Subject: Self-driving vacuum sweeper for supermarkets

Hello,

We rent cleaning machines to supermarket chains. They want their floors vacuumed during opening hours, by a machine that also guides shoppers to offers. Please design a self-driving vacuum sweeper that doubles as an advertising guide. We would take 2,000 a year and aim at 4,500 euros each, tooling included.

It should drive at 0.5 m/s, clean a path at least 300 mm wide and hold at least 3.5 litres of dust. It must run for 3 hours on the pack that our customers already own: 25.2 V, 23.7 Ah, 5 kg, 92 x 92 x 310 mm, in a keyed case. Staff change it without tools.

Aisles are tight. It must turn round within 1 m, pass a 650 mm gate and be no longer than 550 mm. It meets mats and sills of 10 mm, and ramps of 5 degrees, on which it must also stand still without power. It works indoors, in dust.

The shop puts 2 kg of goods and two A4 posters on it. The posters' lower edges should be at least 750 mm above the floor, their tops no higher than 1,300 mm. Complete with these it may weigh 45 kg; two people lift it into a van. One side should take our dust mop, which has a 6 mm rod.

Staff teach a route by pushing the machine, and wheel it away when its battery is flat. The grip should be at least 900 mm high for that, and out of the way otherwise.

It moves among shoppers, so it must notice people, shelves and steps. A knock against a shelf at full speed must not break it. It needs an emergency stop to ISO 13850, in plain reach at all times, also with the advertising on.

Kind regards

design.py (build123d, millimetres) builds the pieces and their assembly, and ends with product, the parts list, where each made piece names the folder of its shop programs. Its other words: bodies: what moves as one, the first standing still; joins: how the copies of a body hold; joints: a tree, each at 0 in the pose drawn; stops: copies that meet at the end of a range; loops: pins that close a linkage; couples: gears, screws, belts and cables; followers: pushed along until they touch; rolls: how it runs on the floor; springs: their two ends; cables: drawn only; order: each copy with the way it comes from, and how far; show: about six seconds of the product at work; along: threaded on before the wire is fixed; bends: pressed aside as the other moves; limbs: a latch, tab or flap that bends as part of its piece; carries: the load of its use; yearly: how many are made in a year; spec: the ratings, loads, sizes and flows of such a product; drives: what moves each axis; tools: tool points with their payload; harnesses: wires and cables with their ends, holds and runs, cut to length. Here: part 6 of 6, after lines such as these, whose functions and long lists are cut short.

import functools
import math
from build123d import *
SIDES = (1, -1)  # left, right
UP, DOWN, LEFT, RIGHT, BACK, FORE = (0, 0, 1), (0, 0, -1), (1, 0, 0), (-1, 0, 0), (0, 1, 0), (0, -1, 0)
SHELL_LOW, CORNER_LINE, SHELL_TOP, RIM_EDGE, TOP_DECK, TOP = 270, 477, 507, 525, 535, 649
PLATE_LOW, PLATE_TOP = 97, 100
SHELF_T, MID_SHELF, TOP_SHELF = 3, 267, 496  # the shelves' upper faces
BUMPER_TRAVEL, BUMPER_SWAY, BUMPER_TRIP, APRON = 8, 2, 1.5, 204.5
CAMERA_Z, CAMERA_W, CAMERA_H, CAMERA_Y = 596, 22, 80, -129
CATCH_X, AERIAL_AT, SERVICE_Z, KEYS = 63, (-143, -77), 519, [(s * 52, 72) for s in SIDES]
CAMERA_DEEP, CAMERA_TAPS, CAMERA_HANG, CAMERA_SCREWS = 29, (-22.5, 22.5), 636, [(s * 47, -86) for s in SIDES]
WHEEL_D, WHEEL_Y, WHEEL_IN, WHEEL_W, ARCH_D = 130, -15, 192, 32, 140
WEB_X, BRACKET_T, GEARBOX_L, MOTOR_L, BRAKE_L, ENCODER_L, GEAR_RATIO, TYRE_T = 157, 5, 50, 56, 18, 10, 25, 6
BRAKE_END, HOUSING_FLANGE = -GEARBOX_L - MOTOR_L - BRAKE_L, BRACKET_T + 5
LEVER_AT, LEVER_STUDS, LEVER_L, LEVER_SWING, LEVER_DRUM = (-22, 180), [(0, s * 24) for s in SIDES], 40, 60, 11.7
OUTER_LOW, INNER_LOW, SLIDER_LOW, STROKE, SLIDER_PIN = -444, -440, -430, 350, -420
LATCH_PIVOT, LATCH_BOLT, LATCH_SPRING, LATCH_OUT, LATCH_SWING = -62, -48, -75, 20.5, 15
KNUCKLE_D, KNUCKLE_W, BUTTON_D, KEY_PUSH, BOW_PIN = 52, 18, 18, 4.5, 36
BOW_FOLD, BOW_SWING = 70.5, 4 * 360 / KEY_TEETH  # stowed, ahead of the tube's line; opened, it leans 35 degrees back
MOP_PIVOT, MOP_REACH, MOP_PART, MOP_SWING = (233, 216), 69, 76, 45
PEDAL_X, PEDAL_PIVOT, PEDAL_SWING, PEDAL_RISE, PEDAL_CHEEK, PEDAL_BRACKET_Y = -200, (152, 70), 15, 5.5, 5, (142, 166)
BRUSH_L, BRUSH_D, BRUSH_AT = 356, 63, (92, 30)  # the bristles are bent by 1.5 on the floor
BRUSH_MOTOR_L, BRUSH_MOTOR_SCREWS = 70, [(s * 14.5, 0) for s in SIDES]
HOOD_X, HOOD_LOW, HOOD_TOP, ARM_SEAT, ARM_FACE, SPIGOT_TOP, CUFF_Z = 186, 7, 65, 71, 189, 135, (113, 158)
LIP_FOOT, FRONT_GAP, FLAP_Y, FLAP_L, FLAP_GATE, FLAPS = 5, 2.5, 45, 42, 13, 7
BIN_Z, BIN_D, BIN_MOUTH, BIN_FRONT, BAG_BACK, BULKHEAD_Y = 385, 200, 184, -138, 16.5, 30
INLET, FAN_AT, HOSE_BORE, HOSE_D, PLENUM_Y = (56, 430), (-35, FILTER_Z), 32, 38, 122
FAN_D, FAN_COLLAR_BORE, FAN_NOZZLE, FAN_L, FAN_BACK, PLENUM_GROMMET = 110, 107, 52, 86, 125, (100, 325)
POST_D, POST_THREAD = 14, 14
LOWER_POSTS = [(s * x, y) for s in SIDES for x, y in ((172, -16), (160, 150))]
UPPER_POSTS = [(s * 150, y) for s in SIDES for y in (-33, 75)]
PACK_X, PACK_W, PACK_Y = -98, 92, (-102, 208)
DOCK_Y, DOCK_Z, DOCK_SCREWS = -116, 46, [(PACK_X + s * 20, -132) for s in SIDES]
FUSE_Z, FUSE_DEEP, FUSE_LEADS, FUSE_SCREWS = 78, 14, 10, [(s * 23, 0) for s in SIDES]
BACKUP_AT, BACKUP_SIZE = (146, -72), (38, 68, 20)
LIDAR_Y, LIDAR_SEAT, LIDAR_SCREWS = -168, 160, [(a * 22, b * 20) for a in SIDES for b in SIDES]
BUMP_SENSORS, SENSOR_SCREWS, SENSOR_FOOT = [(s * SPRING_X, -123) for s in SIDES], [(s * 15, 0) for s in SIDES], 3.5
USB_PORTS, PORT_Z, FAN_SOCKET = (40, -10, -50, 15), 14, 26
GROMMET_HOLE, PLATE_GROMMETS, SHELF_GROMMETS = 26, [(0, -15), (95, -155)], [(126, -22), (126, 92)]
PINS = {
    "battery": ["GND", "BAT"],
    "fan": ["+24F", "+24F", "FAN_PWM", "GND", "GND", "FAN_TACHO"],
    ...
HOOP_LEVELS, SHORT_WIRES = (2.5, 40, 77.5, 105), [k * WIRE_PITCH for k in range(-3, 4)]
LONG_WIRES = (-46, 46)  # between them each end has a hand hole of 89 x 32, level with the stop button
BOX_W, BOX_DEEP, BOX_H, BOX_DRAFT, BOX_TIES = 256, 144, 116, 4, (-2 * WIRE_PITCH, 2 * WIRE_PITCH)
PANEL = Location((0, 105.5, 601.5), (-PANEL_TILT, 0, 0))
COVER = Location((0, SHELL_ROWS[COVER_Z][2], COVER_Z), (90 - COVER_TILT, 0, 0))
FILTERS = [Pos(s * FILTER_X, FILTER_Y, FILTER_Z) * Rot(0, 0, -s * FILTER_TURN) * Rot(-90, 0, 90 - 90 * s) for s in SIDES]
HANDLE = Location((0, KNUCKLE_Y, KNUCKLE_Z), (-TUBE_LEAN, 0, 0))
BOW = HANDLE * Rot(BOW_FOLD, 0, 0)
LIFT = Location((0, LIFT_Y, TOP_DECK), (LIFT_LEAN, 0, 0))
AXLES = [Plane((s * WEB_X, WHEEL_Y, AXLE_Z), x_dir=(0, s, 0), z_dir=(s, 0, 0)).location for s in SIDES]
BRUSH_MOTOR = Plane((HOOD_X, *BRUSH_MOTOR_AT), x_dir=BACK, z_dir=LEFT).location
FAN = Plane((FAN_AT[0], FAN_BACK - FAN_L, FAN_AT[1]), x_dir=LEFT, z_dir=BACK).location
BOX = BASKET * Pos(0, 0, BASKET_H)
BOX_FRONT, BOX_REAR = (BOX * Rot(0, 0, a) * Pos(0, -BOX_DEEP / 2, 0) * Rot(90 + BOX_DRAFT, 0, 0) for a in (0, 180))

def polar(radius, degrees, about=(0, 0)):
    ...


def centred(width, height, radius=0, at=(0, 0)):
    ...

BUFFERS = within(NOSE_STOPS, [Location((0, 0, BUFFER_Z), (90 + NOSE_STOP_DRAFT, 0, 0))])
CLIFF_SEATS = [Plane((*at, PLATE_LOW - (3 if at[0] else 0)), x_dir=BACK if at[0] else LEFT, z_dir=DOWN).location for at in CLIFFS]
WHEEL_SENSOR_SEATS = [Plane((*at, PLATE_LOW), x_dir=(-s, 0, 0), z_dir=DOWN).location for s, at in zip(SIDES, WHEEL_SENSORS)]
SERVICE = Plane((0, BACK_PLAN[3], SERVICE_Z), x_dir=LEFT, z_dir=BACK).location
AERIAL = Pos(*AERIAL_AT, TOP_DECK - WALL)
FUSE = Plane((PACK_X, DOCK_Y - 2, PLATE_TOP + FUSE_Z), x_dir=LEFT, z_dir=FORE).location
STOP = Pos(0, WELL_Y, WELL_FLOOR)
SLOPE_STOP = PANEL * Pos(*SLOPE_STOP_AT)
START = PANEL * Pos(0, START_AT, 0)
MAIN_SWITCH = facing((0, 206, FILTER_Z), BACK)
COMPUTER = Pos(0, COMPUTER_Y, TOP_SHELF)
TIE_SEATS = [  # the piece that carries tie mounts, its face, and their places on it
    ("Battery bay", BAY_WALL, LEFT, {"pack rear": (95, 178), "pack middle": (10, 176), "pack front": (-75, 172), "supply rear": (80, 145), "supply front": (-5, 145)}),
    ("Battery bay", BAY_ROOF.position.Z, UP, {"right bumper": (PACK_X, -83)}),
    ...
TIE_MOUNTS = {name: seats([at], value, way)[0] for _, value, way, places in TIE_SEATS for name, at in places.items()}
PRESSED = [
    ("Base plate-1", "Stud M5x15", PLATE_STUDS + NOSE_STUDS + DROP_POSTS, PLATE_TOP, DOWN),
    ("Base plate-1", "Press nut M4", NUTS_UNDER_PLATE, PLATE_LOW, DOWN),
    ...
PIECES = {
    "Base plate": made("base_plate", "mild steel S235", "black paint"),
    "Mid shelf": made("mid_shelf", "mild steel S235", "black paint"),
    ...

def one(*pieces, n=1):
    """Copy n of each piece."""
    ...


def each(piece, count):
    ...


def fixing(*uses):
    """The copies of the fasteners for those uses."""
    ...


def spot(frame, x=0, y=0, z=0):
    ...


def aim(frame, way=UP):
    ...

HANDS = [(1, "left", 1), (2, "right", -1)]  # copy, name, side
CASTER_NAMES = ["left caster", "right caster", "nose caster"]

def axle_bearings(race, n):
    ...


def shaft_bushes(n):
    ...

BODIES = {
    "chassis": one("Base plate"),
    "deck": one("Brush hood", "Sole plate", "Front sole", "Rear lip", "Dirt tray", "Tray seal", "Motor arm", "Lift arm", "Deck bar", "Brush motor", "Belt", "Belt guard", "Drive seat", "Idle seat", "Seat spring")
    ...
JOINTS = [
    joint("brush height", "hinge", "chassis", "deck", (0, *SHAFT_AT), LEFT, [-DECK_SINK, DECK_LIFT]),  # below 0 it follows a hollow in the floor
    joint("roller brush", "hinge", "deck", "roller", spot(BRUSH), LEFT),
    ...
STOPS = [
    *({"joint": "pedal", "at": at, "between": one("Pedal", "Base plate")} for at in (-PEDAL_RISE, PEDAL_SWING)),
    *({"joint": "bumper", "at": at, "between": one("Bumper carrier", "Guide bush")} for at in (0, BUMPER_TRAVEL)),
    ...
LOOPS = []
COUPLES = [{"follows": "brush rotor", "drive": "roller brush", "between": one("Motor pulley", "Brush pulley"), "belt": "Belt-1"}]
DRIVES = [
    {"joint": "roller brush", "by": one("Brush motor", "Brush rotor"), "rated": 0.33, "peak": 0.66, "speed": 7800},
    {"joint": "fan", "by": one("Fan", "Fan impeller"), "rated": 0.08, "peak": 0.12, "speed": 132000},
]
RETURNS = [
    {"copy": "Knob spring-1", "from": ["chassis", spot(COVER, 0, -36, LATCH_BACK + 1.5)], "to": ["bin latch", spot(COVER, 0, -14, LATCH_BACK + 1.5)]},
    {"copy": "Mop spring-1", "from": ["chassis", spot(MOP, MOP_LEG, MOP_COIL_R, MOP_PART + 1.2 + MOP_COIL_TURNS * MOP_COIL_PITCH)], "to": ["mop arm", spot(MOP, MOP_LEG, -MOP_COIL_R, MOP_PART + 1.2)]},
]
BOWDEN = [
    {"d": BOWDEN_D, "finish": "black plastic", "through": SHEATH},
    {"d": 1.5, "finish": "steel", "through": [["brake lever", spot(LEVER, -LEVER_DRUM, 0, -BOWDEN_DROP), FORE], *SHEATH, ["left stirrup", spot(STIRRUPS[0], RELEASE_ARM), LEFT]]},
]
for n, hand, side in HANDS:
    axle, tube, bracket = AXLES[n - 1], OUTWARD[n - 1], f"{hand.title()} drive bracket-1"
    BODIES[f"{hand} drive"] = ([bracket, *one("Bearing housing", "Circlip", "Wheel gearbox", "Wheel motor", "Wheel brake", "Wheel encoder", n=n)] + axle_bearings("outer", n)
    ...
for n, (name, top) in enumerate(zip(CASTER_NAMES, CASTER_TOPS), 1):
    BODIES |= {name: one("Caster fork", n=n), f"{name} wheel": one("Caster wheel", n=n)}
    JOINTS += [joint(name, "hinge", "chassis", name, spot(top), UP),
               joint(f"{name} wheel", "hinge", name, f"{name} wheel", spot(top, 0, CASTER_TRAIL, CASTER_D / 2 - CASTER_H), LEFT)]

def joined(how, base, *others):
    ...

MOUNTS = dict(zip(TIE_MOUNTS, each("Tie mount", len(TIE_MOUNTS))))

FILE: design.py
JOINS = [
    *([copy, row[0], "press"] for k, row in enumerate(PRESSED) for copy in fixing(f"pressed {k}")),  # the sheet flows into their knurled undercuts, which are not drawn
    *joined("press", "Base plate-1", "Door pin-1"),
    *joined("weld", "Battery bay-1", "Door plate-1"),  # four spot welds
    *joined("press", "Drive seat-1", *each("Brush bearing outer", 2)),
    *joined("snap", "Drive seat-1", "Seat circlip-1"),
    *joined("snap", "Idle seat-1", "Seat circlip-2"),
    *joined("glue", "Brush core-1", *each("Brush strip", 4)),
    *joined("press", "Drive stub-1", *each("Brush bearing inner", 2)),
    *joined("press", "Idle stub-1", "Brush bearing inner-3"),
    *joined("snap", "Front sole-1", "Dirt tray-1"),
    *joined("glue", "Sole plate-1", "Rear lip-1", *each("Side lip", 2)),
    *joined("glue", "Front sole-1", *each("Front lip", FLAPS)),
    *joined("glue", "Brush hood-1", "Tray seal-1"),
    *joined("snap", "Pack latch-1", "Battery-1"),
    *joined("glue", "Base plate-1", "Backup battery-1"),  # foam tape under its strap
    *([MOUNTS[name], f"{base}-1", "glue"] for base, _, _, places in TIE_SEATS for name in places),
    *joined("clamp", "Hose-1", "Hose clip-1"),
    *joined("clamp", "Hose cuff-1", "Hose clip-2"),
    *joined("press", "Brush hood-1", "Hose cuff-1"),
    *joined("press", "Bin-1", "Hose-1", "Dust bag-1"),
    *joined("glue", "Bin-1", "Bin gasket-1"),
    *joined("glue", "Exhaust housing-1", "Exhaust seal-1", "Fan gasket-1"),
    *joined("glue", "Fan strap-1", "Fan pad-1"),
    *joined("press", "Fan collar-1", "Fan-1", "Exhaust housing-1"),
    *joined("glue", "Bumper front-1", "Bumper rail-1", "Bumper foam-1"),
    *joined("glue", "Battery door-1", "Door magnet-1"),
    *joined("glue", "Rear cover-1", *each("Rest pad", 2)),
    *joined("glue", "Bin cover-1", "Cover seal-1", "Knob seal-1", "Notice-1"),
    *joined("glue", "Front shell-1", *each("Eye", 2), *each("Eyebrow", 2)),
    *joined("glue", "Top cover-1", *one("Left light guide", "Right light guide", "Rear light guide", "Display panel", "Camera bezel", "Aerial window", "Aerial")),
    *joined("snap", "Top cover-1", "Service socket-1"),
    *joined("glue", "Display panel-1", *each("Suction key", 2)),
    *joined("glue", "Camera bezel-1", "Camera window-1"),
    *joined("glue", "Top cover-1", *each("Bow catch", 2)),
    *joined("press", "Bow-1", *each("Bow pin", 2)),
    *joined("press", "Mop bracket-1", "Insert-1"),  # melted in
    *(weld for hoop in each("Basket hoop", 4) for weld in joined("weld", hoop, *each("Short wire", len(SHORT_WIRES)), *each("Long wire", len(LONG_WIRES)))),  # resistance welds
    *joined("glue", "Goods box-1", "Note card-1", *each("Price card", 2)),
    *joined("rests", "Goods box-1", "Curry pack-1", "Hayashi pack-1"),
]
for n, hand, side in HANDS:
    JOINS += [
        *joined("press", f"Bearing housing-{n}", *axle_bearings("outer", n)),
        *joined("snap", f"Bearing housing-{n}", f"Circlip-{n}"),
        *joined("press", f"Axle-{n}", *axle_bearings("inner", n)),
        *joined("press", f"{hand.title()} drive bracket-1", *shaft_bushes(n)),
        *joined("glue", f"Wheel hub-{n}", f"Tyre-{n}"),
        *joined("snap", f"Wheel hub-{n}", f"Wheel cap-{n}"),
        *joined("press", f"Filter cover-{n}", f"Filter-{n}", f"Filter seal-{n}"),
        *joined("snap", "Rear shell-1", f"Filter cover-{n}"),  # a bayonet, whose lugs click over ramps
        *joined("press", f"{hand.title()} collar-1", f"Outer tube-{n}"),  # a light push fit only: the collar's lip and the foot keep the tube
        *joined("press", f"Inner tube-{n}", f"Knuckle pin-{n}", f"Slider pin-{n}"),
        *joined("glue", f"Inner tube-{n}", f"Felt band-{n}"),  # brakes the handle between its two latched heights
        *joined("press", f"{hand.title()} collar-1", f"Latch pin-{n}"),  # its grooved middle holds, and the rocker turns on its plain ends
        *joined("press", f"Latch bolt-{n}", f"Bolt pin-{n}"),
        *joined("glue", f"Lock button-{n}", f"Lock key-{n}"),
        *joined("weld", f"{hand.title()} lift front-1", f"{hand.title()} lift rear-1"),  # ultrasonic
        *joined("glue", f"Poster stay-{n}", f"Poster-{n}"),
        *joined("tie", "Basket hoop-1", f"{hand.title()} basket tie-1"),
        *joined("tie", f"{hand.title()} lift front-1", f"{hand.title()} basket tie-1"),
        *joined("tie", "Goods box-1", f"Box tie-{n}"),
        *joined("tie", f"Short wire-{SHORT_WIRES.index(BOX_TIES[n - 1]) + 1}", f"Box tie-{n}"),
    ]


# ---------------------------------------------------------------- Order of assembly

def put(names, way=None, travel=40, **more):
    return {"put": [names] if isinstance(names, str) else names, **({"from": way, "travel": travel} if way else {}), **more}


def group(name, *steps):
    return {"group": name, "steps": list(steps)}


def with_hardware(sheet):
    """A sheet, and what is pressed into it. Studs and standoffs go in through their holes."""
    return [put(sheet), *(put(fixing(f"pressed {k}"), way if "nut" in kind else tuple(-c for c in way), 8 if "nut" in kind else 20)
                          for k, (name, kind, _, _, way) in enumerate(PRESSED) if name == sheet)]


def stick_mounts(piece):
    return [put([MOUNTS[name] for name in places], way, 10) for base, _, way, places in TIE_SEATS if base == piece]


def wheel_drive(n, hand, side):
    out, inward = (side, 0, 0), (-side, 0, 0)
    races = zip(axle_bearings("outer", n), axle_bearings("inner", n))
    return group(f"{hand} drive", put(f"Bearing housing-{n}"), *(put(list(pair), out) for pair in races), put(f"Circlip-{n}", out), put(f"Axle-{n}", inward, 70),
                 put(f"@{hand} bracket", inward), put(one("Wheel gearbox", "Gearbox output", "Wheel motor", "Wheel rotor", "Wheel brake", "Brake stirrup", "Wheel encoder", n=n), inward, 80),
                 put(fixing(f"{hand} gearbox"), out, 60), put(fixing(f"{hand} axle"), DOWN))


def handle_leg(n, hand, side):
    up, down = aim(HANDLE), aim(HANDLE, DOWN)
    return group(f"{hand} leg", put(f"Inner tube-{n}"), put(f"Tube slider-{n}", down, 50), put(f"Slider pin-{n}", (side, 0, 0)), put(f"Felt band-{n}", down),
                 put(f"Outer tube-{n}", down, 410), put(f"{hand.title()} collar-1", up, 110))


def knuckle(n, hand, side):
    out, inward = (side, 0, 0), (-side, 0, 0)
    return [put(f"Bow pin-{n}", out), put(f"Lock key-{n}", inward), put(f"Key spring-{n}", inward), put(f"{hand.title()} knuckle-1", inward, 25),
            put(fixing("hinge nuts")[n - 1], inward), put(fixing("hinge bolts")[n - 1], out), put(f"Lock button-{n}", out)]


def roller_end(n, end, bearings, out, inward, *more):
    return group(f"{end} end", put(f"{end.title()} seat-1"), *(put(one("Brush bearing outer", "Brush bearing inner", n=k), out) for k in bearings), put(f"{end.title()} stub-1", inward),
                 *more, put(f"Seat circlip-{n}", out))


def deck_side(n, arm, side):
    out, inward = (side, 0, 0), (-side, 0, 0)
    washer, screw, nut = (fixing(f"gauge {kind}")[n - 1] for kind in ("washers", "screws", "nuts"))
    return [put(f"@{arm} arm", out, 60), put(fixing("brush seats")[3 * n - 3:3 * n], out), *(put(copy, out) for copy in (*one("Long sleeve", "Gauge roller", n=n), washer, screw)),
            put(nut, inward, 15), put(f"Deck pivot-{n}", inward, 10)]


def tube_latch(n, hand, side):
    out = (side, 0, 0)
    return [put(f"Knuckle pin-{n}", out), put(f"Latch spring-{n}", out), put(f"@{hand} latch", out), put(f"Latch pin-{n}", aim(HANDLE, BACK))]


def lift_handle(n, hand, side):
    return group(f"{hand} lift handle", put(f"{hand.title()} lift rear-1"), put(f"{hand.title()} lift core-1", aim(LIFT, FORE)), put(f"{hand.title()} lift front-1", aim(LIFT, FORE)))


BENCH = [
    *(group(f"{hand} bracket", put(f"{hand.title()} drive bracket-1"), *(put(bush, (way * side, 0, 0), 10) for bush, way in zip(shaft_bushes(n), SIDES))) for n, hand, side in HANDS),
    *(group(f"{hand} lift stay", *with_hardware(f"Lift stay-{n}")) for n, hand, _ in HANDS),
    *(group(piece.lower(), *with_hardware(f"{piece}-1")) for piece in ("Motor arm", "Lift arm", "Top shelf")),
    group("bay", *with_hardware("Door plate-1"), put("Battery bay-1", DOWN), put("Pack latch-1", UP), put(fixing("pack latch"), UP)),
    *(wheel_drive(*hand) for hand in HANDS),
    group("drives", put("Cross shaft-1"), put("Shaft spacer-1", LEFT, 270), *(put(f"@{hand} drive", (side, 0, 0), 150) for _, hand, side in HANDS)),
    *(group(name, put(one("Caster stem", "Caster fork", "Caster wheel", n=n)), *(put(nut, UP) for nut in fixing("caster heights")[n - 1:n]),
            put(f"Caster bracket-{n}", UP), put(fixing("caster locks")[n - 1], UP)) for n, name in enumerate(CASTER_NAMES, 1)),
    roller_end(1, "drive", (1, 2), LEFT, RIGHT),
    roller_end(2, "idle", (3,), RIGHT, LEFT, put("Seat spring-1", RIGHT)),
    group("roller", put("Brush core-1"), put(each("Brush strip", 4), LEFT, 370), put("@drive end", LEFT), put("@idle end", RIGHT)),
    group("deck", put("Brush hood-1"), put("Tray seal-1", DOWN), put("@roller", DOWN, 70), put(one("Sole plate", "Front sole"), DOWN), put(fixing("sole"), DOWN),
          put(["Rear lip-1", *each("Front lip", FLAPS)], DOWN), put(each("Side lip", 2), DOWN), *deck_side(1, "motor", 1), *deck_side(2, "lift", -1),
          put("Deck bar-1", BACK), put(fixing("deck bar")[:2], LEFT), put(fixing("deck bar")[2:], RIGHT),  # tightened on a flat plate, with both pivots in line
          put(fixing("deck arms"), UP), put(one("Brush motor", "Brush rotor"), path=[(-27, 0, 0), (0, 0, 60)]), put(fixing("brush motor"), LEFT),
          put(one("Motor pulley", "Brush pulley"), LEFT), put(fixing("pulleys"), DOWN, 12), put("Belt-1", in_place="wound"),  # it goes on with its pulleys, and the motor is drawn tight
          put("Belt guard-1", LEFT), put(fixing("guard"), LEFT), put("Long sleeve-3", RIGHT), put(fixing("lift pin"), RIGHT)),
    group("pedal lever", put("Pedal-1"), put("Long sleeve-4", LEFT)),
    group("pedal", put("Pedal bracket-1"), put("@pedal lever", DOWN), put(fixing("pedal"), LEFT)),
    group("dock", put("Dock bracket-1"), put("Battery dock-1", BACK), put("Fuse holder-1", FORE), put(fixing("dock", "fuse holder"), FORE)),
    group("lidar", put("Lidar bracket-1"), put("Lidar-1", UP), put(fixing("lidar"), DOWN)),
    group("bumper front", put("Bumper front-1"), put("Bumper rail-1", BACK), put("Bumper foam-1", FORE)),
    group("bumper", *with_hardware("Bumper carrier-1"), put("@bumper front", FORE), put("Left bumper-1", LEFT), put("Right bumper-1", RIGHT), put(fixing("bumper"), DOWN),
          put(each("Bumper spring", 2), BACK, 50), put(each("Spring stop", 2), BACK, 45)),
    group("mid shelf", *with_hardware("Mid shelf-1"), put(each("Upper post", 4), UP), put(fixing("upper posts"), DOWN), put(each("Grommet", 4)[2:], UP), put("Lidar deck-1", DOWN),
          put(fixing("lidar deck"), UP)),
    group("air path", *with_hardware("Bulkhead-1"), put("Bin-1", FORE), put(fixing("bin"), BACK), put("Bin gasket-1", FORE), put("Hose clip-1", BACK), put(one("Hose", "Hose cuff"), BACK),
          put("Hose clip-2", DOWN), put("Exhaust housing-1", BACK, 100), put(fixing("exhaust"), BACK), put("Sealing grommet-1", BACK), *stick_mounts("Exhaust housing"), put("Fan gasket-1", BACK, 180), put("Fan collar-1", BACK, 180),
          put(one("Fan", "Fan impeller"), BACK, 180), put("Fan pad-1", BACK), put("Fan strap-1", BACK), put(fixing("fan"), BACK), put("Exhaust seal-1", BACK)),
    group("rear shell", put("Rear shell-1"), put("Main switch-1", BACK), put("Panel nut M19-1", FORE)),
    *(group(f"{hand} latch", put(f"Tube latch-{n}"), put(f"Latch bolt-{n}", (-side, 0, 0)), put(f"Bolt pin-{n}", aim(HANDLE, BACK))) for n, hand, side in HANDS),
    *(handle_leg(*hand) for hand in HANDS),
    group("bow", put("Bow-1"), put(one("Left bow end", "Right bow end"), aim(BOW, DOWN)), *(step for hand in HANDS for step in knuckle(*hand))),
    *(lift_handle(*hand) for hand in HANDS),
    group("camera", put("Camera bracket-1"), put("Camera-1", FORE), put(fixing("camera"), BACK)),
    group("panel", put("Display panel-1"), put("Display-1", aim(PANEL, DOWN)), put(fixing("display"), aim(PANEL, DOWN)), put(one("Start switch", "Start cap"), aim(PANEL)),
          put("Panel nut M22-2", aim(PANEL, DOWN)), put(each("Suction key", 2), aim(PANEL))),
    group("top", put("Top cover-1"),
          *(put(f"@{hand} lift handle", UP, 50) for _, hand, _ in HANDS),
          *(put(f"@{hand} lift stay", path=[(-side * 23, 0, 0), (0, 0, -150)]) for _, hand, side in HANDS),
          put("@camera", DOWN, 140), put(fixing("camera bracket"), DOWN), put("Camera bezel-1", FORE), put("Camera window-1", FORE),
          put(one("Stop switch", "Stop button"), UP, 80), put("Panel nut M22-1", DOWN, 60), put("@panel", UP, 60),
          put(one("Stop switch", "Stop button", n=2), aim(PANEL), 80), put("Panel nut M22-3", aim(PANEL, DOWN), 60), put("Aerial window-1", UP),
          put("Aerial-1", DOWN), put("Service socket-1", BACK), put("Port flap-1", BACK), put(one("Left light guide", "Right light guide", "Rear light guide"), DOWN)),
    group("bin cover", put("Bin cover-1"), put("Knob seal-1", aim(COVER, DOWN)), put("Bin knob-1", aim(COVER)), put("Knob spring-1", aim(COVER, DOWN)), put("Bin latch-1", aim(COVER, DOWN)),
          put("Cover hook-1", aim(COVER, DOWN)), put(fixing("knob", "hook"), aim(COVER, DOWN)), put("Cover seal-1", BACK)),
    *(group(f"{hand} filter", put(f"Filter cover-{n}"), *(put(copy, aim(FILTERS[n - 1], DOWN)) for copy in one("Filter seal", "Filter", n=n))) for n, hand, _ in HANDS),
    group("door", put("Battery door-1"), put("Door magnet-1", FORE)),
    group("mop holder", put("Mop bracket-1"), put("Insert-1", DOWN), put("Mop spring-1", DOWN), put("Pivot sleeve-1", DOWN), put("Mop arm-1", DOWN), put(fixing("mop washer"), DOWN),
          put(fixing("mop pivot"), DOWN), put("Mop cap-1", UP), put(fixing("mop clamp"), DOWN), put("Wing knob-1", UP)),
    group("basket", put(each("Basket hoop", 4)), put(each("Long wire", len(LONG_WIRES)), UP, 130), put(each("Short wire", len(SHORT_WIRES)), UP, 130)),
]
LINE = [
    *with_hardware("Base plate-1"), put(each("Grommet", 2), UP), put(each("Lower post", 4), UP), put(fixing("lower posts"), DOWN),
    *(put(f"@{name}", DOWN) for name in CASTER_NAMES), put(each("Shaft hanger", 2) + each("Flank stop", 2) + each("Nose stop", 4), DOWN), put(one("Lever base", "Brake lever"), DOWN),
    put(fixing("under the plate", "nose stops"), DOWN, 12), put("Cable clip-1", DOWN, 10),
    *(step for n, seat in enumerate(BUFFERS) for step in (put(f"Buffer-{n + 1}", aim(seat)), put(fixing("buffers")[n], aim(seat, DOWN), 12))),
    put([*each("Cliff sensor", 3), *each("Wheel sensor", 2), "Ground chain-1"], DOWN), put(fixing("floor sensors", "chain"), DOWN), *stick_mounts("Base plate"),
    put(each("Drop post", 2), DOWN), put(each("Wheel spring", 2), DOWN, 80), put("@deck", DOWN, 140), put("@drives", path=[(0, 0, -28), (0, -6, 0), (0, 0, -70)]),
    *(put(fixing(use)[n - 1], (side, 0, 0)) for use in ("deck washers", "deck pivots") for n, _, side in HANDS), put(fixing("drop washers"), DOWN), put(fixing("drop stops"), DOWN),
    put("Dirt tray-1", path=[(0, -38, 0), (0, 0, -40)]),
    put("@pedal", path=[(0, 75, 0), (0, 0, -60)]), put(each("Tube stay", 2), UP), put(fixing("left stay", "right stay"), UP), put(each("Tube foot", 2), aim(HANDLE)),
    put("@bay", UP), put("Backup battery-1", UP), put("Battery strap-1", UP), put(fixing("bay"), UP),
    put("@dock", UP), put("@lidar", UP), put(each("Guide bush", 4), UP), put(fixing("brackets"), UP),
    *stick_mounts("Battery bay"), put(one("Power board", "Motion board") + each("Driver board", 3), UP), put(fixing("low boards"), UP),
    put("@bumper", UP, 260), put(fixing("guide washers"), UP), put(fixing("guides", "spring stops"), UP), put(each("Bumper sensor", 2), path=[(0, 5, 0), (0, 0, 40)]), put(fixing("bumper sensors"), UP),
    *(put(name, (side, 0, 0)) for n, _, side in HANDS for name in (*one("Wheel hub", "Tyre", "Hub washer", n=n), fixing("hubs")[n - 1], f"Wheel cap-{n}")),
    put("@mid shelf", UP, 70), put(fixing("mid shelf"), UP),
    put("@air path", UP, 430), put(fixing("bulkhead"), UP),  # the hose's cuff is pushed on and clamped through the open left side
    put("@top shelf", UP), put(fixing("top shelf", "bulkhead head"), UP), put(each("Grommet", 6)[4:], UP), *stick_mounts("Top shelf"),
    put(one("Computer", "Top board") + each("Light board", 2), UP), put(fixing("computer", "high boards"), UP),  # the last harnesses are laid here, with both sides and the back of the lower bay open
    put("Left cover-1", LEFT), put("Right cover-1", RIGHT, 60), put("Rear cover-1", BACK, 140), put(fixing("skirts", "rear cover"), DOWN, 10), put(fixing("shoulders"), UP), put(each("Rest pad", 2), BACK),
    put("@rear shell", BACK, 130), put(fixing("rear shell"), UP), put(fixing("plenum"), FORE, 80),
    *(put(f"@{hand} leg", aim(HANDLE), 430) for _, hand, _ in HANDS), put(fixing("collars"), UP),
    put("@top", UP, 60), put(fixing("top cover", "lift handles", "lift stays"), DOWN, 20),
    put("@bow", aim(HANDLE)), *(step for hand in HANDS for step in tube_latch(*hand)), put(each("Bow catch", 2), UP),
    put("Front shell-1", FORE, 380), put(fixing("front shell"), FORE, 60), put("Dust bag-1", FORE, 250),
    put("@bin cover", path=[(0, 1, 10), (0, -80, 0)], turn={"at": spot(COVER, 0, -112, -12), "axis": LEFT, "angle": 4.5}),  # hooked in below, then swung shut with the knob pressed
    *(put(f"@{hand} filter", aim(FILTERS[n - 1]), turn={"at": spot(FILTERS[n - 1]), "axis": aim(FILTERS[n - 1]), "angle": 30}) for n, hand, _ in HANDS),
    put("Battery-1", BACK, 360), put("@door", BACK), put("Door pin-1", DOWN, 105),
    put("@mop holder", DOWN, 60), put(fixing("mop bracket"), DOWN),
    put("@basket", UP), put(one("Left basket tie", "Right basket tie"), in_place="tied"), put("Goods box-1", UP), put(each("Box tie", 2), in_place="tied"),
    put(each("Poster stay", 2), BACK), put(fixing("poster stays"), aim(BOX_REAR)), put(fixing("poster nuts"), aim(BOX_REAR, DOWN)), put(each("Poster", 2), FORE),
    put(each("Price card", 2) + each("Eye", 2) + each("Eyebrow", 2) + one("Note card", "Notice"), FORE), put(one("Curry pack", "Hayashi pack"), UP, 130),
]


# ---------------------------------------------------------------- Wiring
# Rails, each with its fuse and the thinnest wire behind that fuse:
#   BAT    pack, 25.2 V, 15 A at full suction                                    20 A at the dock, AWG12    cables Dock, Battery
#   +24L   behind the main switch and a FET against reversed poles, 1.9 A        3 A, AWG22                 cable Riser
#   +24S   behind the stop buttons, 0.4 A: drivers' logic, brakes, precharge      1 A, AWG26                 cables Supply, Driver 1 to 3, Motor 1 and 2
#   +24F   behind the contactor, 10 A: the fan, which has its own driver         15 A, two AWG16            cable Riser
#   +24M   behind the contactor, 7 A, 13 A for a second                          10 A, two AWG18            cable Supply
#          its three branches on the motion board, 4 A each at most              5 A slow, AWG20            cables Driver 1 to 3, Motor 1 to 3
#   +12V   converter, 2.4 A: computer, which feeds lidar, camera and display     its current limit, AWG20   cables Riser, Lidar, Camera, Display
#   +5V    converter, 0.7 A: motion board, sensors, lights, backup charger       1.5 A, AWG26               cables Supply, Loom, Light 1 and 2
#   BACKUP cell, 3.6 V, 0.1 A: the computer's standby                            1 A, AWG26                 cables Backup, Loom, Serial
# +24L feeds the converters and the contactor's coil, so a reversed supply reaches nothing.
# Left wheel, right wheel and brush, with their Hall sensors, encoders and brakes: driver boards 1, 2 and 3, cables Motor 1 to 3.
# The wheels' brakes hold 3.75 N m each without current, on slopes to 18 degrees; the drivers free them to drive and to be pushed.
# Without power the lever behind the rear skirt frees them. Before each run the drivers try the closed brakes, and refuse to start if a wheel turns.
# Pushed at 1.4 m/s, the motors turn 5100 rpm and give about 26 V; a suppressor on the motion board clamps +24M from 33 V.
# Cliff, wheel and bumper sensors: inputs of the motion board, which then drops RUN, cables Cliff, Drop and Bumper.
# Start button: cables Start and Loom. Suction keys: cables Key 1 and 2, Serial. Aerial and service socket: cables Aerial and Service.
# Stop buttons, in series, cable Riser: one contact of each drops the contactor, and with it +24F and +24M. The other cuts +24S, so the bridges open and the
# brakes close even if the contactor sticks. The motion board reads both rails, and the computer stays on.

def plug(copy, ref, **more):
    return {"board": copy, "ref": ref, **more}


def socket(copy, by, at, out, row=LEFT, **more):
    return {"on": copy, "by": by, "at": at, "out": out, "row": row, **more}


def mount_tie(name, along, bundle):
    """A cable tie on one of the tie mounts."""
    return {"tie": MOUNTS[name], "at": spot(TIE_MOUNTS[name], z=4.3 + bundle / 2), "along": along}


def post_tie(kind, n, z, way, bundle):
    """A cable tie round a post. Way is the side on which the bundle lies, as an angle in plan."""
    at = {"Lower": LOWER_POSTS, "Upper": UPPER_POSTS}[kind][n - 1]
    return {"tie": f"{kind} post-{n}", "at": (*polar((POST_D + bundle) / 2 + 0.3, way, at), z), "along": UP}


def wires(pins, start, end, size, heavy={}, first=1, renamed={}):
    """Pin for pin. Heavy gives the size and amps of the nets that carry a load."""
    colours = {"GND": "black", "BAT": "red", "U": "yellow", "V": "green", "W": "blue"}
    signals = ["white", "yellow", "green", "blue", "orange", "violet", "grey", "brown", "white", "yellow", "green", "violet"]
    return [[renamed.get(net, net), f"{start}.{k + first}", f"{end}.{k + 1}", f"{gauge} {colours.get(net, 'red' if net[0] == '+' else signals[k])}", amps]
            for k, net in enumerate(pins) if net for gauge, amps in [heavy.get(net, (size, 0.1))]]


def harness(name, after, ends, runs, leads, **holds):
    return {"name": name, "after": after, "ends": ends, "holds": holds, "runs": runs, "cables" if isinstance(leads[0], dict) else "wires": leads}


def usb(name, port, far, run, **holds):
    near = socket("Computer-1", "USB-A", spot(COMPUTER, USB_PORTS[port], -48, PORT_Z), FORE)
    return harness(name, "Computer-1", {"a": near, "b": far}, [["a", *run, "b"]], [{"kind": "USB cable", "d": 3.5, "from": "a", "to": "b", "amps": 0.7}], **holds)


def dock_lead(side):
    return socket("Battery dock-1", "lead", (PACK_X + side * 7, DOCK_Y - 6, PLATE_TOP + DOCK_Z), FORE)


def fuse_lead(side):
    return socket("Fuse holder-1", "lead", spot(FUSE, side * FUSE_LEADS, 0, FUSE_DEEP), FORE)


def stop_contacts(n, seat):
    return socket(f"Stop switch-{n}", "spade 2.8", spot(seat, z=-48), aim(seat, DOWN), pins={str(k): spot(seat, u, v, -48) for k, (u, v, _) in enumerate(centred(8, 8), 1)})


def stop_chain(board_end, near, far):
    """Each contact of one stop button lies in series with its twin in the other."""
    feed, coil, _, clear = PINS["stop"]
    rows = [([feed, None, feed], board_end, near, 1), (["COIL_LINK", None, "CLEAR_LINK"], near, far, 2), ([None, coil, None, clear], board_end, far, 1)]
    return [wire for pins, start, end, first in rows for wire in wires(pins, start, end, None, dict.fromkeys(pins, ("AWG22", 0.4)), first)]


def pack_wire(net, start, end, **more):
    return wires([net], start, end, None, {net: ("AWG12 silicone", 17)}, **more)


def driver_lead(n, *run):
    ends = {"a": plug(MOTION, f"J{n + 1}", keyed="numbered, and cut to length"), "b": plug(f"Driver board-{n}", "J1")}
    return harness(f"Driver {n}", LOW_WIRED, ends, [["a", *run, "b"]], wires(PINS["driver"], "a", "b", "AWG24", {"+24S": ("AWG24", 0.15), **dict.fromkeys(("+24M", "GND"), ("AWG18", 2.5))},
                                                                           renamed={net: f"{net}{n}>{net}" for net in ("+24M", "COMMAND", "REPLY")}))


def motor_lead(n, far, *run):
    pins = [None if n == 3 and net in ("ENC_A", "ENC_B", "+24S", "BRAKE") else net for net in PINS["motor"]]
    return harness(f"Motor {n}", LOW_WIRED, {"a": plug(f"Driver board-{n}", "J2", keyed="numbered sleeve"), "b": far}, [["a", *run, "b"]],
                   wires(pins, "a", "b", "AWG26 silicone", dict.fromkeys("UVW", ("AWG20 silicone", 4))))


def light_lead(n, *run):
    ends = {"a": plug(TOP_BOARD, f"J{n + 3}", keyed="each reaches only its own side"), "b": plug(f"Light board-{n}", "J1")}
    return harness(f"Light {n}", HIGH_WIRED, ends, [["a", *run, "b"]], wires(PINS["light"], "a", "b", "AWG26", renamed={"LAMP": f"LAMP{n}>LAMP"}),
                   **{end: mount_tie(f"light {n} {end}", BACK, 2) for end in ("rear", "front")})


def key_lead(n, *run):
    ends = {"a": plug(TOP_BOARD, f"J{n + 5}", keyed="numbered sleeve"), "b": socket(f"Suction key-{n}", "lead", spot(PANEL, *KEYS[n - 1], -4), aim(PANEL, DOWN))}
    return harness(f"Key {n}", HIGH_WIRED, ends, [["a", *run, "b"]], wires(PINS["key"], "a", "b", "AWG26", renamed={"KEY": f"KEY{n}"}))


POWER, MOTION, TOP_BOARD = one("Power board", "Motion board", "Top board")
LOW_WIRED, HIGH_WIRED = fixing("low boards")[0], fixing("high boards")[0]
HARNESSES = [
    harness("Dock", LOW_WIRED, {"a": dock_lead(-1), "b": fuse_lead(-1)}, [["a", 78, (PACK_X - 8, DOCK_Y - 40, 162), "b"]], pack_wire("BAT", "a", "b")),
    harness("Battery", LOW_WIRED, {"a": plug(POWER, "J1"), "b": dock_lead(1), "fuse": fuse_lead(1)},
            [["a", 125, (-10, 150, 178), "rear", 88, "middle", 88, "front"], ["front", 160, (-46, -135, 165), (-72, -160, 155), "b"], ["front", 145, (-46, -135, 178), (-68, -162, 180), "fuse"]],
            pack_wire("GND", "a", "b") + pack_wire("BAT", "a", "fuse", first=2), **{tie: mount_tie(f"pack {tie}", BACK, 9) for tie in ("rear", "middle", "front")}),
    harness("Supply", LOW_WIRED, {"a": plug(POWER, "J3"), "b": plug(MOTION, "J1")}, [["a", 135, (15, 130, 155), "rear", 88, "front", 95, (-20, -50, 155), "b"]],
            wires(PINS["supply"], "a", "b", "AWG24", {"+24M": ("AWG18", 3.4), "GND": ("AWG18", 3.8), "+5V": ("AWG22", 0.7), "+24S": ("AWG24", 0.35)}),
            rear=mount_tie("supply rear", BACK, 6), front=mount_tie("supply front", BACK, 6)),
    driver_lead(1, 100, (73, -38, 158)),
    driver_lead(2, 200, (14, -30, 172), (2, 40, 172)),
    driver_lead(3, 145, (119, -25, 160)),
    *(motor_lead(n, socket(f"Wheel encoder-{n}", "lead", spot(AXLES[n - 1], 0, -10, BRAKE_END - ENCODER_L), (-side, 0, 0), BACK), 145, arch, (side * 5, WHEEL_Y, PLATE_TOP))
      for n, side, arch in ((1, 1, (21, -15, 148)), (2, -1, (-5, 3, 148)))),
    motor_lead(3, socket("Brush motor-1", "lead", spot(BRUSH_MOTOR, 0, 21, 10 - BRUSH_MOTOR_L), UP), 135, (114, 40, 165)),
    harness("Cliff", LOW_WIRED, {"a": plug(MOTION, "J6"), **{f"s{n}": socket(f"Cliff sensor-{n}", "lead", spot(seat, *at, 8), way, BACK)
                                                             for n, (seat, at, way) in enumerate(zip(CLIFF_SEATS, ((11, 0), (0, -6), (0, 6)), (LEFT, RIGHT, LEFT)), 1)}},
            [["a", 130, (88, -140, 138), (95, -155, PLATE_TOP), (96, -166, 82), "drop"], ["drop", 90, (102, -208, 85), (128, -203, 86), "left_flank", 70, (180, -175, 86), "s2"],
             ["drop", 80, (90, -208, 87), (70, -210, 89), "left"], ["left", 35, "s1"], ["left", 95, (0, -198, 90), "right", 122, (-80, -211, 88), (-125, -204, 87), "right_flank", 70, (-180, -175, 86), "s3"]],
            [w for n in range(3) for w in wires(PINS["cliff"][3 * n:3 * n + 3], "a", f"s{n + 1}", "AWG26", first=3 * n + 1)],
            drop=mount_tie("cliff drop", BACK, 4), left=mount_tie("cliff left", LEFT, 3), right=mount_tie("cliff right", LEFT, 2),
            left_flank=mount_tie("left flank", LEFT, 2), right_flank=mount_tie("right flank", LEFT, 2)),
    harness("Drop", LOW_WIRED, {"a": plug(MOTION, "J9"), **{f"s{n}": socket(f"Wheel sensor-{n}", "lead", spot(seat, 9, 0, 9), aim(seat, LEFT), BACK) for n, seat in enumerate(WHEEL_SENSOR_SEATS, 1)}},
            [{"via": ["a", 200, (55, -75, 160), (30, -45, 140), (0, -21, PLATE_TOP), (0, -8, 84), "fork"], "cover": "sleeve"},
             *(["fork", 105, (side * 20, 32, 91), hand, 70, f"s{n}"] for n, hand, side in HANDS)],
            [w for n in range(2) for w in wires(PINS["drop"][3 * n:3 * n + 3], "a", f"s{n + 1}", "AWG26", first=3 * n + 1)],
            fork=mount_tie("wheels", BACK, 4), **{hand: mount_tie(f"{hand} wheel", LEFT, 2) for _, hand, _ in HANDS}),
    harness("Bumper", LOW_WIRED, {"a": plug(MOTION, "J7"), **{f"s{n}": socket(f"Bumper sensor-{n}", "lead", (x, y + 6, PLATE_TOP + 16), UP) for n, (x, y) in enumerate(BUMP_SENSORS, 1)}},
            [["a", 30, "fork"], ["fork", 190, (60, -108, 165), (140, -114, 150), "s1"], ["fork", 145, (-35, -92, 200), "roof", 150, (-150, -108, 195), "s2"]],
            [w for n in range(2) for w in wires(PINS["bumper"][3 * n:3 * n + 3], "a", f"s{n + 1}", "AWG26", first=3 * n + 1)],
            fork={"at": (0, -112, 145), "along": UP}, roof=mount_tie("right bumper", LEFT, 2)),
    harness("Backup", LOW_WIRED, {"a": plug(MOTION, "J8"), "b": socket("Backup battery-1", "lead", (BACKUP_AT[0] - 6, BACKUP_AT[1] - 26, PLATE_TOP + BACKUP_SIZE[2]), UP)},
            [["a", 70, (118, -103, 138), "b"]], wires(PINS["backup"], "a", "b", "AWG26")),

    harness("Loom", HIGH_WIRED, {"a": plug(MOTION, "J5"), "b": plug(TOP_BOARD, "J1")},
            [["a", 140, (130, -55, 165), "low", 145, (129, -18, MID_SHELF), "middle", 108, "high", 165, (129, -18, TOP_SHELF), (120, 5, 520), "shelf", 140, (96, 120, 508), (86, 146, 534), "b"]],
            wires(PINS["loom"], "a", "b", "AWG24"), low=post_tie("Lower", 1, 205, 200, 5), middle=post_tie("Upper", 1, 330, 120, 5), high=post_tie("Upper", 1, 435, 120, 5),
            shelf=mount_tie("loom", BACK, 5)),
    harness("Riser", HIGH_WIRED,
            {"a": plug(POWER, "J2"), "b": plug(POWER, "J4"), "c": plug(POWER, "J5"), "d": plug(POWER, "J6"),
             "fan": socket("Fan-1", "Mini-Fit 2x3", spot(FAN, 0, -FAN_SOCKET, FAN_L + 10), BACK),
             "main": socket("Main switch-1", "spade 2.8", spot(MAIN_SWITCH, z=-28), FORE, pitch=8),
             "stop": stop_contacts(1, STOP), "slope": stop_contacts(2, SLOPE_STOP),
             "computer": socket("Computer-1", "JST VH 2", spot(COMPUTER, 70, 15, PORT_Z), LEFT, BACK)},
            [*([end, length, "low"] for end, length in zip("abcd", (120, 135, 125, 110))), ["low", 160, (*SHELF_GROMMETS[1], MID_SHELF), "middle"],
             ["middle", 160, (118, 78, 345), (PLENUM_GROMMET[0], PLENUM_Y, PLENUM_GROMMET[1]), "plenum"], ["plenum", 175, (20, 170, 392), (-25, 172, 392), "fan"],
             ["plenum", 115, (35, 150, 325), (5, 145, 345), "main"], ["middle", 128, "high"],
             ["high", 135, (123, 96, TOP_SHELF), (105, 99, 520), "computer"],
             ["high", 125, (128, 96, TOP_SHELF), (119, 114, 507), "slope"],
             ["high", 135, (128, 88, TOP_SHELF), (128, 68, 516), "rear", 170, (108, -8, 530), (112, -45, 520), (90, -60, 508), "front", 125, (5, -65, 510), "stop"]],
            wires(PINS["fan"], "a", "fan", "AWG24", dict.fromkeys(("+24F", "GND"), ("AWG16", 5))) + wires(PINS["main switch"], "b", "main", None, dict.fromkeys(PINS["main switch"], ("AWG22", 1.9)))
            + stop_chain("c", "stop", "slope") + wires(PINS["computer"], "d", "computer", None, dict.fromkeys(PINS["computer"], ("AWG20", 2.4))),
            low=post_tie("Lower", 2, 195, 190, 9), middle=post_tie("Upper", 2, 315, 150, 9), high=post_tie("Upper", 2, 440, 150, 4), plenum=mount_tie("plenum", LEFT, 8),
            rear=mount_tie("stop rear", BACK, 4), front=mount_tie("stop front", LEFT, 4)),
    harness("Serial", HIGH_WIRED, {"a": plug(TOP_BOARD, "J2"), "b": socket("Computer-1", "JST PH 6", spot(COMPUTER, -70, 15, PORT_Z), RIGHT, BACK)},
            [["a", 110, (-60, 146, 533), (-90, 118, 518), "b"]], wires(PINS["serial"], "a", "b", "AWG26")),
    harness("Start", HIGH_WIRED, {"a": plug(TOP_BOARD, "J3"), "b": socket("Start switch-1", "lead", spot(START, z=-30), aim(PANEL, DOWN))},
            [["a", 135, (-60, 150, 555), (-30, 150, 535), "b"]], wires(PINS["start"], "a", "b", "AWG26")),
    key_lead(1, 150, (-18, 176, 533), (20, 178, 528), (48, 160, 535)),
    key_lead(2, 120, (-34, 178, 537), (-56, 178, 526)),
    harness("Aerial", HIGH_WIRED, {"a": socket("Computer-1", "SMA", spot(COMPUTER, -70, -25, PORT_Z), RIGHT, BACK), "b": socket("Aerial-1", "lead", spot(AERIAL, 0, 8, -2.5), BACK)},
            [["a", 95, (-120, 48, 507), "shelf", 105, (-115, -30, 512), "b"]], [{"kind": "coax", "d": 1.8, "from": "a", "to": "b"}], shelf=mount_tie("aerial", BACK, 2)),
    light_lead(1, 160, (75, 172, 535), (140, 145, 515), "rear", 108, "front", 105, (150, -62, 524)),
    light_lead(2, 105, (-110, 152, 528), "rear", 108, "front", 105, (-150, -62, 524)),
    usb("Lidar", 0, socket("Lidar-1", "USB-C", (0, LIDAR_Y + 30, LIDAR_SEAT + 28), BACK),
        [52, "shelf", 155, (108, -22, 515), (123, -26, TOP_SHELF), "high", 77, "middle", 285, (123, -26, MID_SHELF), (70, -65, 200)],
        shelf=mount_tie("lidar", LEFT, 4), high=post_tie("Upper", 1, 420, 200, 4), middle=post_tie("Upper", 1, 345, 200, 4)),
    usb("Camera", 1, socket("Camera-1", "USB-C", (0, CAMERA_Y + CAMERA_DEEP, CAMERA_Z - 37), BACK), [170, (-25, -25, 515), (-50, -45, 545), (-25, -58, 555)]),
    usb("Display", 2, socket("Display-1", "USB-C", spot(PANEL, -30, -12, -20), aim(PANEL, DOWN)), [190, (-55, -15, 535), (-50, 15, 570), (-38, 55, 552)]),
    usb("Service", 3, socket("Service socket-1", "USB-C", spot(SERVICE, z=-18), FORE), [270, (15, -25, 530), (15, 10, 548), (12, 110, 538)]),
]

product = {
    "name": "Whiz i vacuum sweeper as a supermarket advertising guide robot",
    "yearly": 2000,
    "pieces": PIECES,
    "bodies": BODIES,
    "joins": JOINS,
    "joints": JOINTS,
    "stops": STOPS,
    "loops": LOOPS,
    "couples": COUPLES,
    "drives": DRIVES,
    "springs": RETURNS,
    "cables": BOWDEN,
    "harnesses": HARNESSES,
    "limbs": [{"name": f"{hand} catch", "of": f"Bow catch-{n}", "box": [(-12, 12, -1), (12, 22, 3)], "at": (side * CATCH_X, 12, TOP - 0.2), "axis": LEFT, "range": [0, 60]} for n, hand, side in HANDS],
    "followers": [{"joint": "brush height", "between": ["Long sleeve-3", "Pedal-1"], "toward": -1},
                  *({"joint": f"{hand} catch", "between": [f"Bow catch-{n}", "Bow-1"], "toward": -1} for n, hand, _ in HANDS)],
    "bends": [one("Hose", "Hose cuff"), *([buffer, "Bumper rail-1"] for buffer in each("Buffer", 4))],  # the hose gives as its cuff rises with the deck
    "rolls": {"along": FORE, "wheels": [[f"{hand} {name}", f"{piece}-{n}"] for name, piece in (("wheel", "Tyre"), ("caster wheel", "Caster wheel"), ("gauge roller", "Gauge roller"))
                                        for n, hand, _ in HANDS]},
    "tools": [{"on": "Goods box-1", "at": spot(BOX, z=BOX_H / 2), "payload_kg": 2}],
    "carries": [{"on": ["Goods box-1"], "newtons": 20}],
    "order": BENCH + LINE,
    "show": [
        {"move": {"roll": 400, "roller brush": -1800, "fan": 3600}, "seconds": 2.5, "steady": True},
        {"move": {"bumper": BUMPER_TRAVEL}, "seconds": 0.3},
        {"move": {"bumper": 0, "pedal": PEDAL_SWING, "mop arm": MOP_SWING, "left latch": LATCH_SWING, "right latch": LATCH_SWING}, "seconds": 0.6},
        {"move": {"handle slide": STROKE, "mop arm": 0, "brake release": LEVER_SWING, "left key": KEY_PUSH, "right key": KEY_PUSH}, "seconds": 1},
        {"move": {"handle tilt": BOW_SWING, "left latch": 0, "right latch": 0}, "seconds": 0.8},
        {"move": {"roll": 0, "pedal": 0, "left key": 0, "right key": 0}, "seconds": 1.5},
    ],
    # 35 kg with its battery, and about 2.5 kg of the shop's display and goods
    "spec": {"grams": 37500, "volts": 25.2, "watts": 190, "run_hours": 3,
             "flows": [{"of": "air", "bar": 0.1, "in": (INLET[0], BRUSH_AT[0], HOOD_TOP + 8), "out": (INLET[0], BULKHEAD_Y - 20, INLET[1]), "bore": 26}]},
}
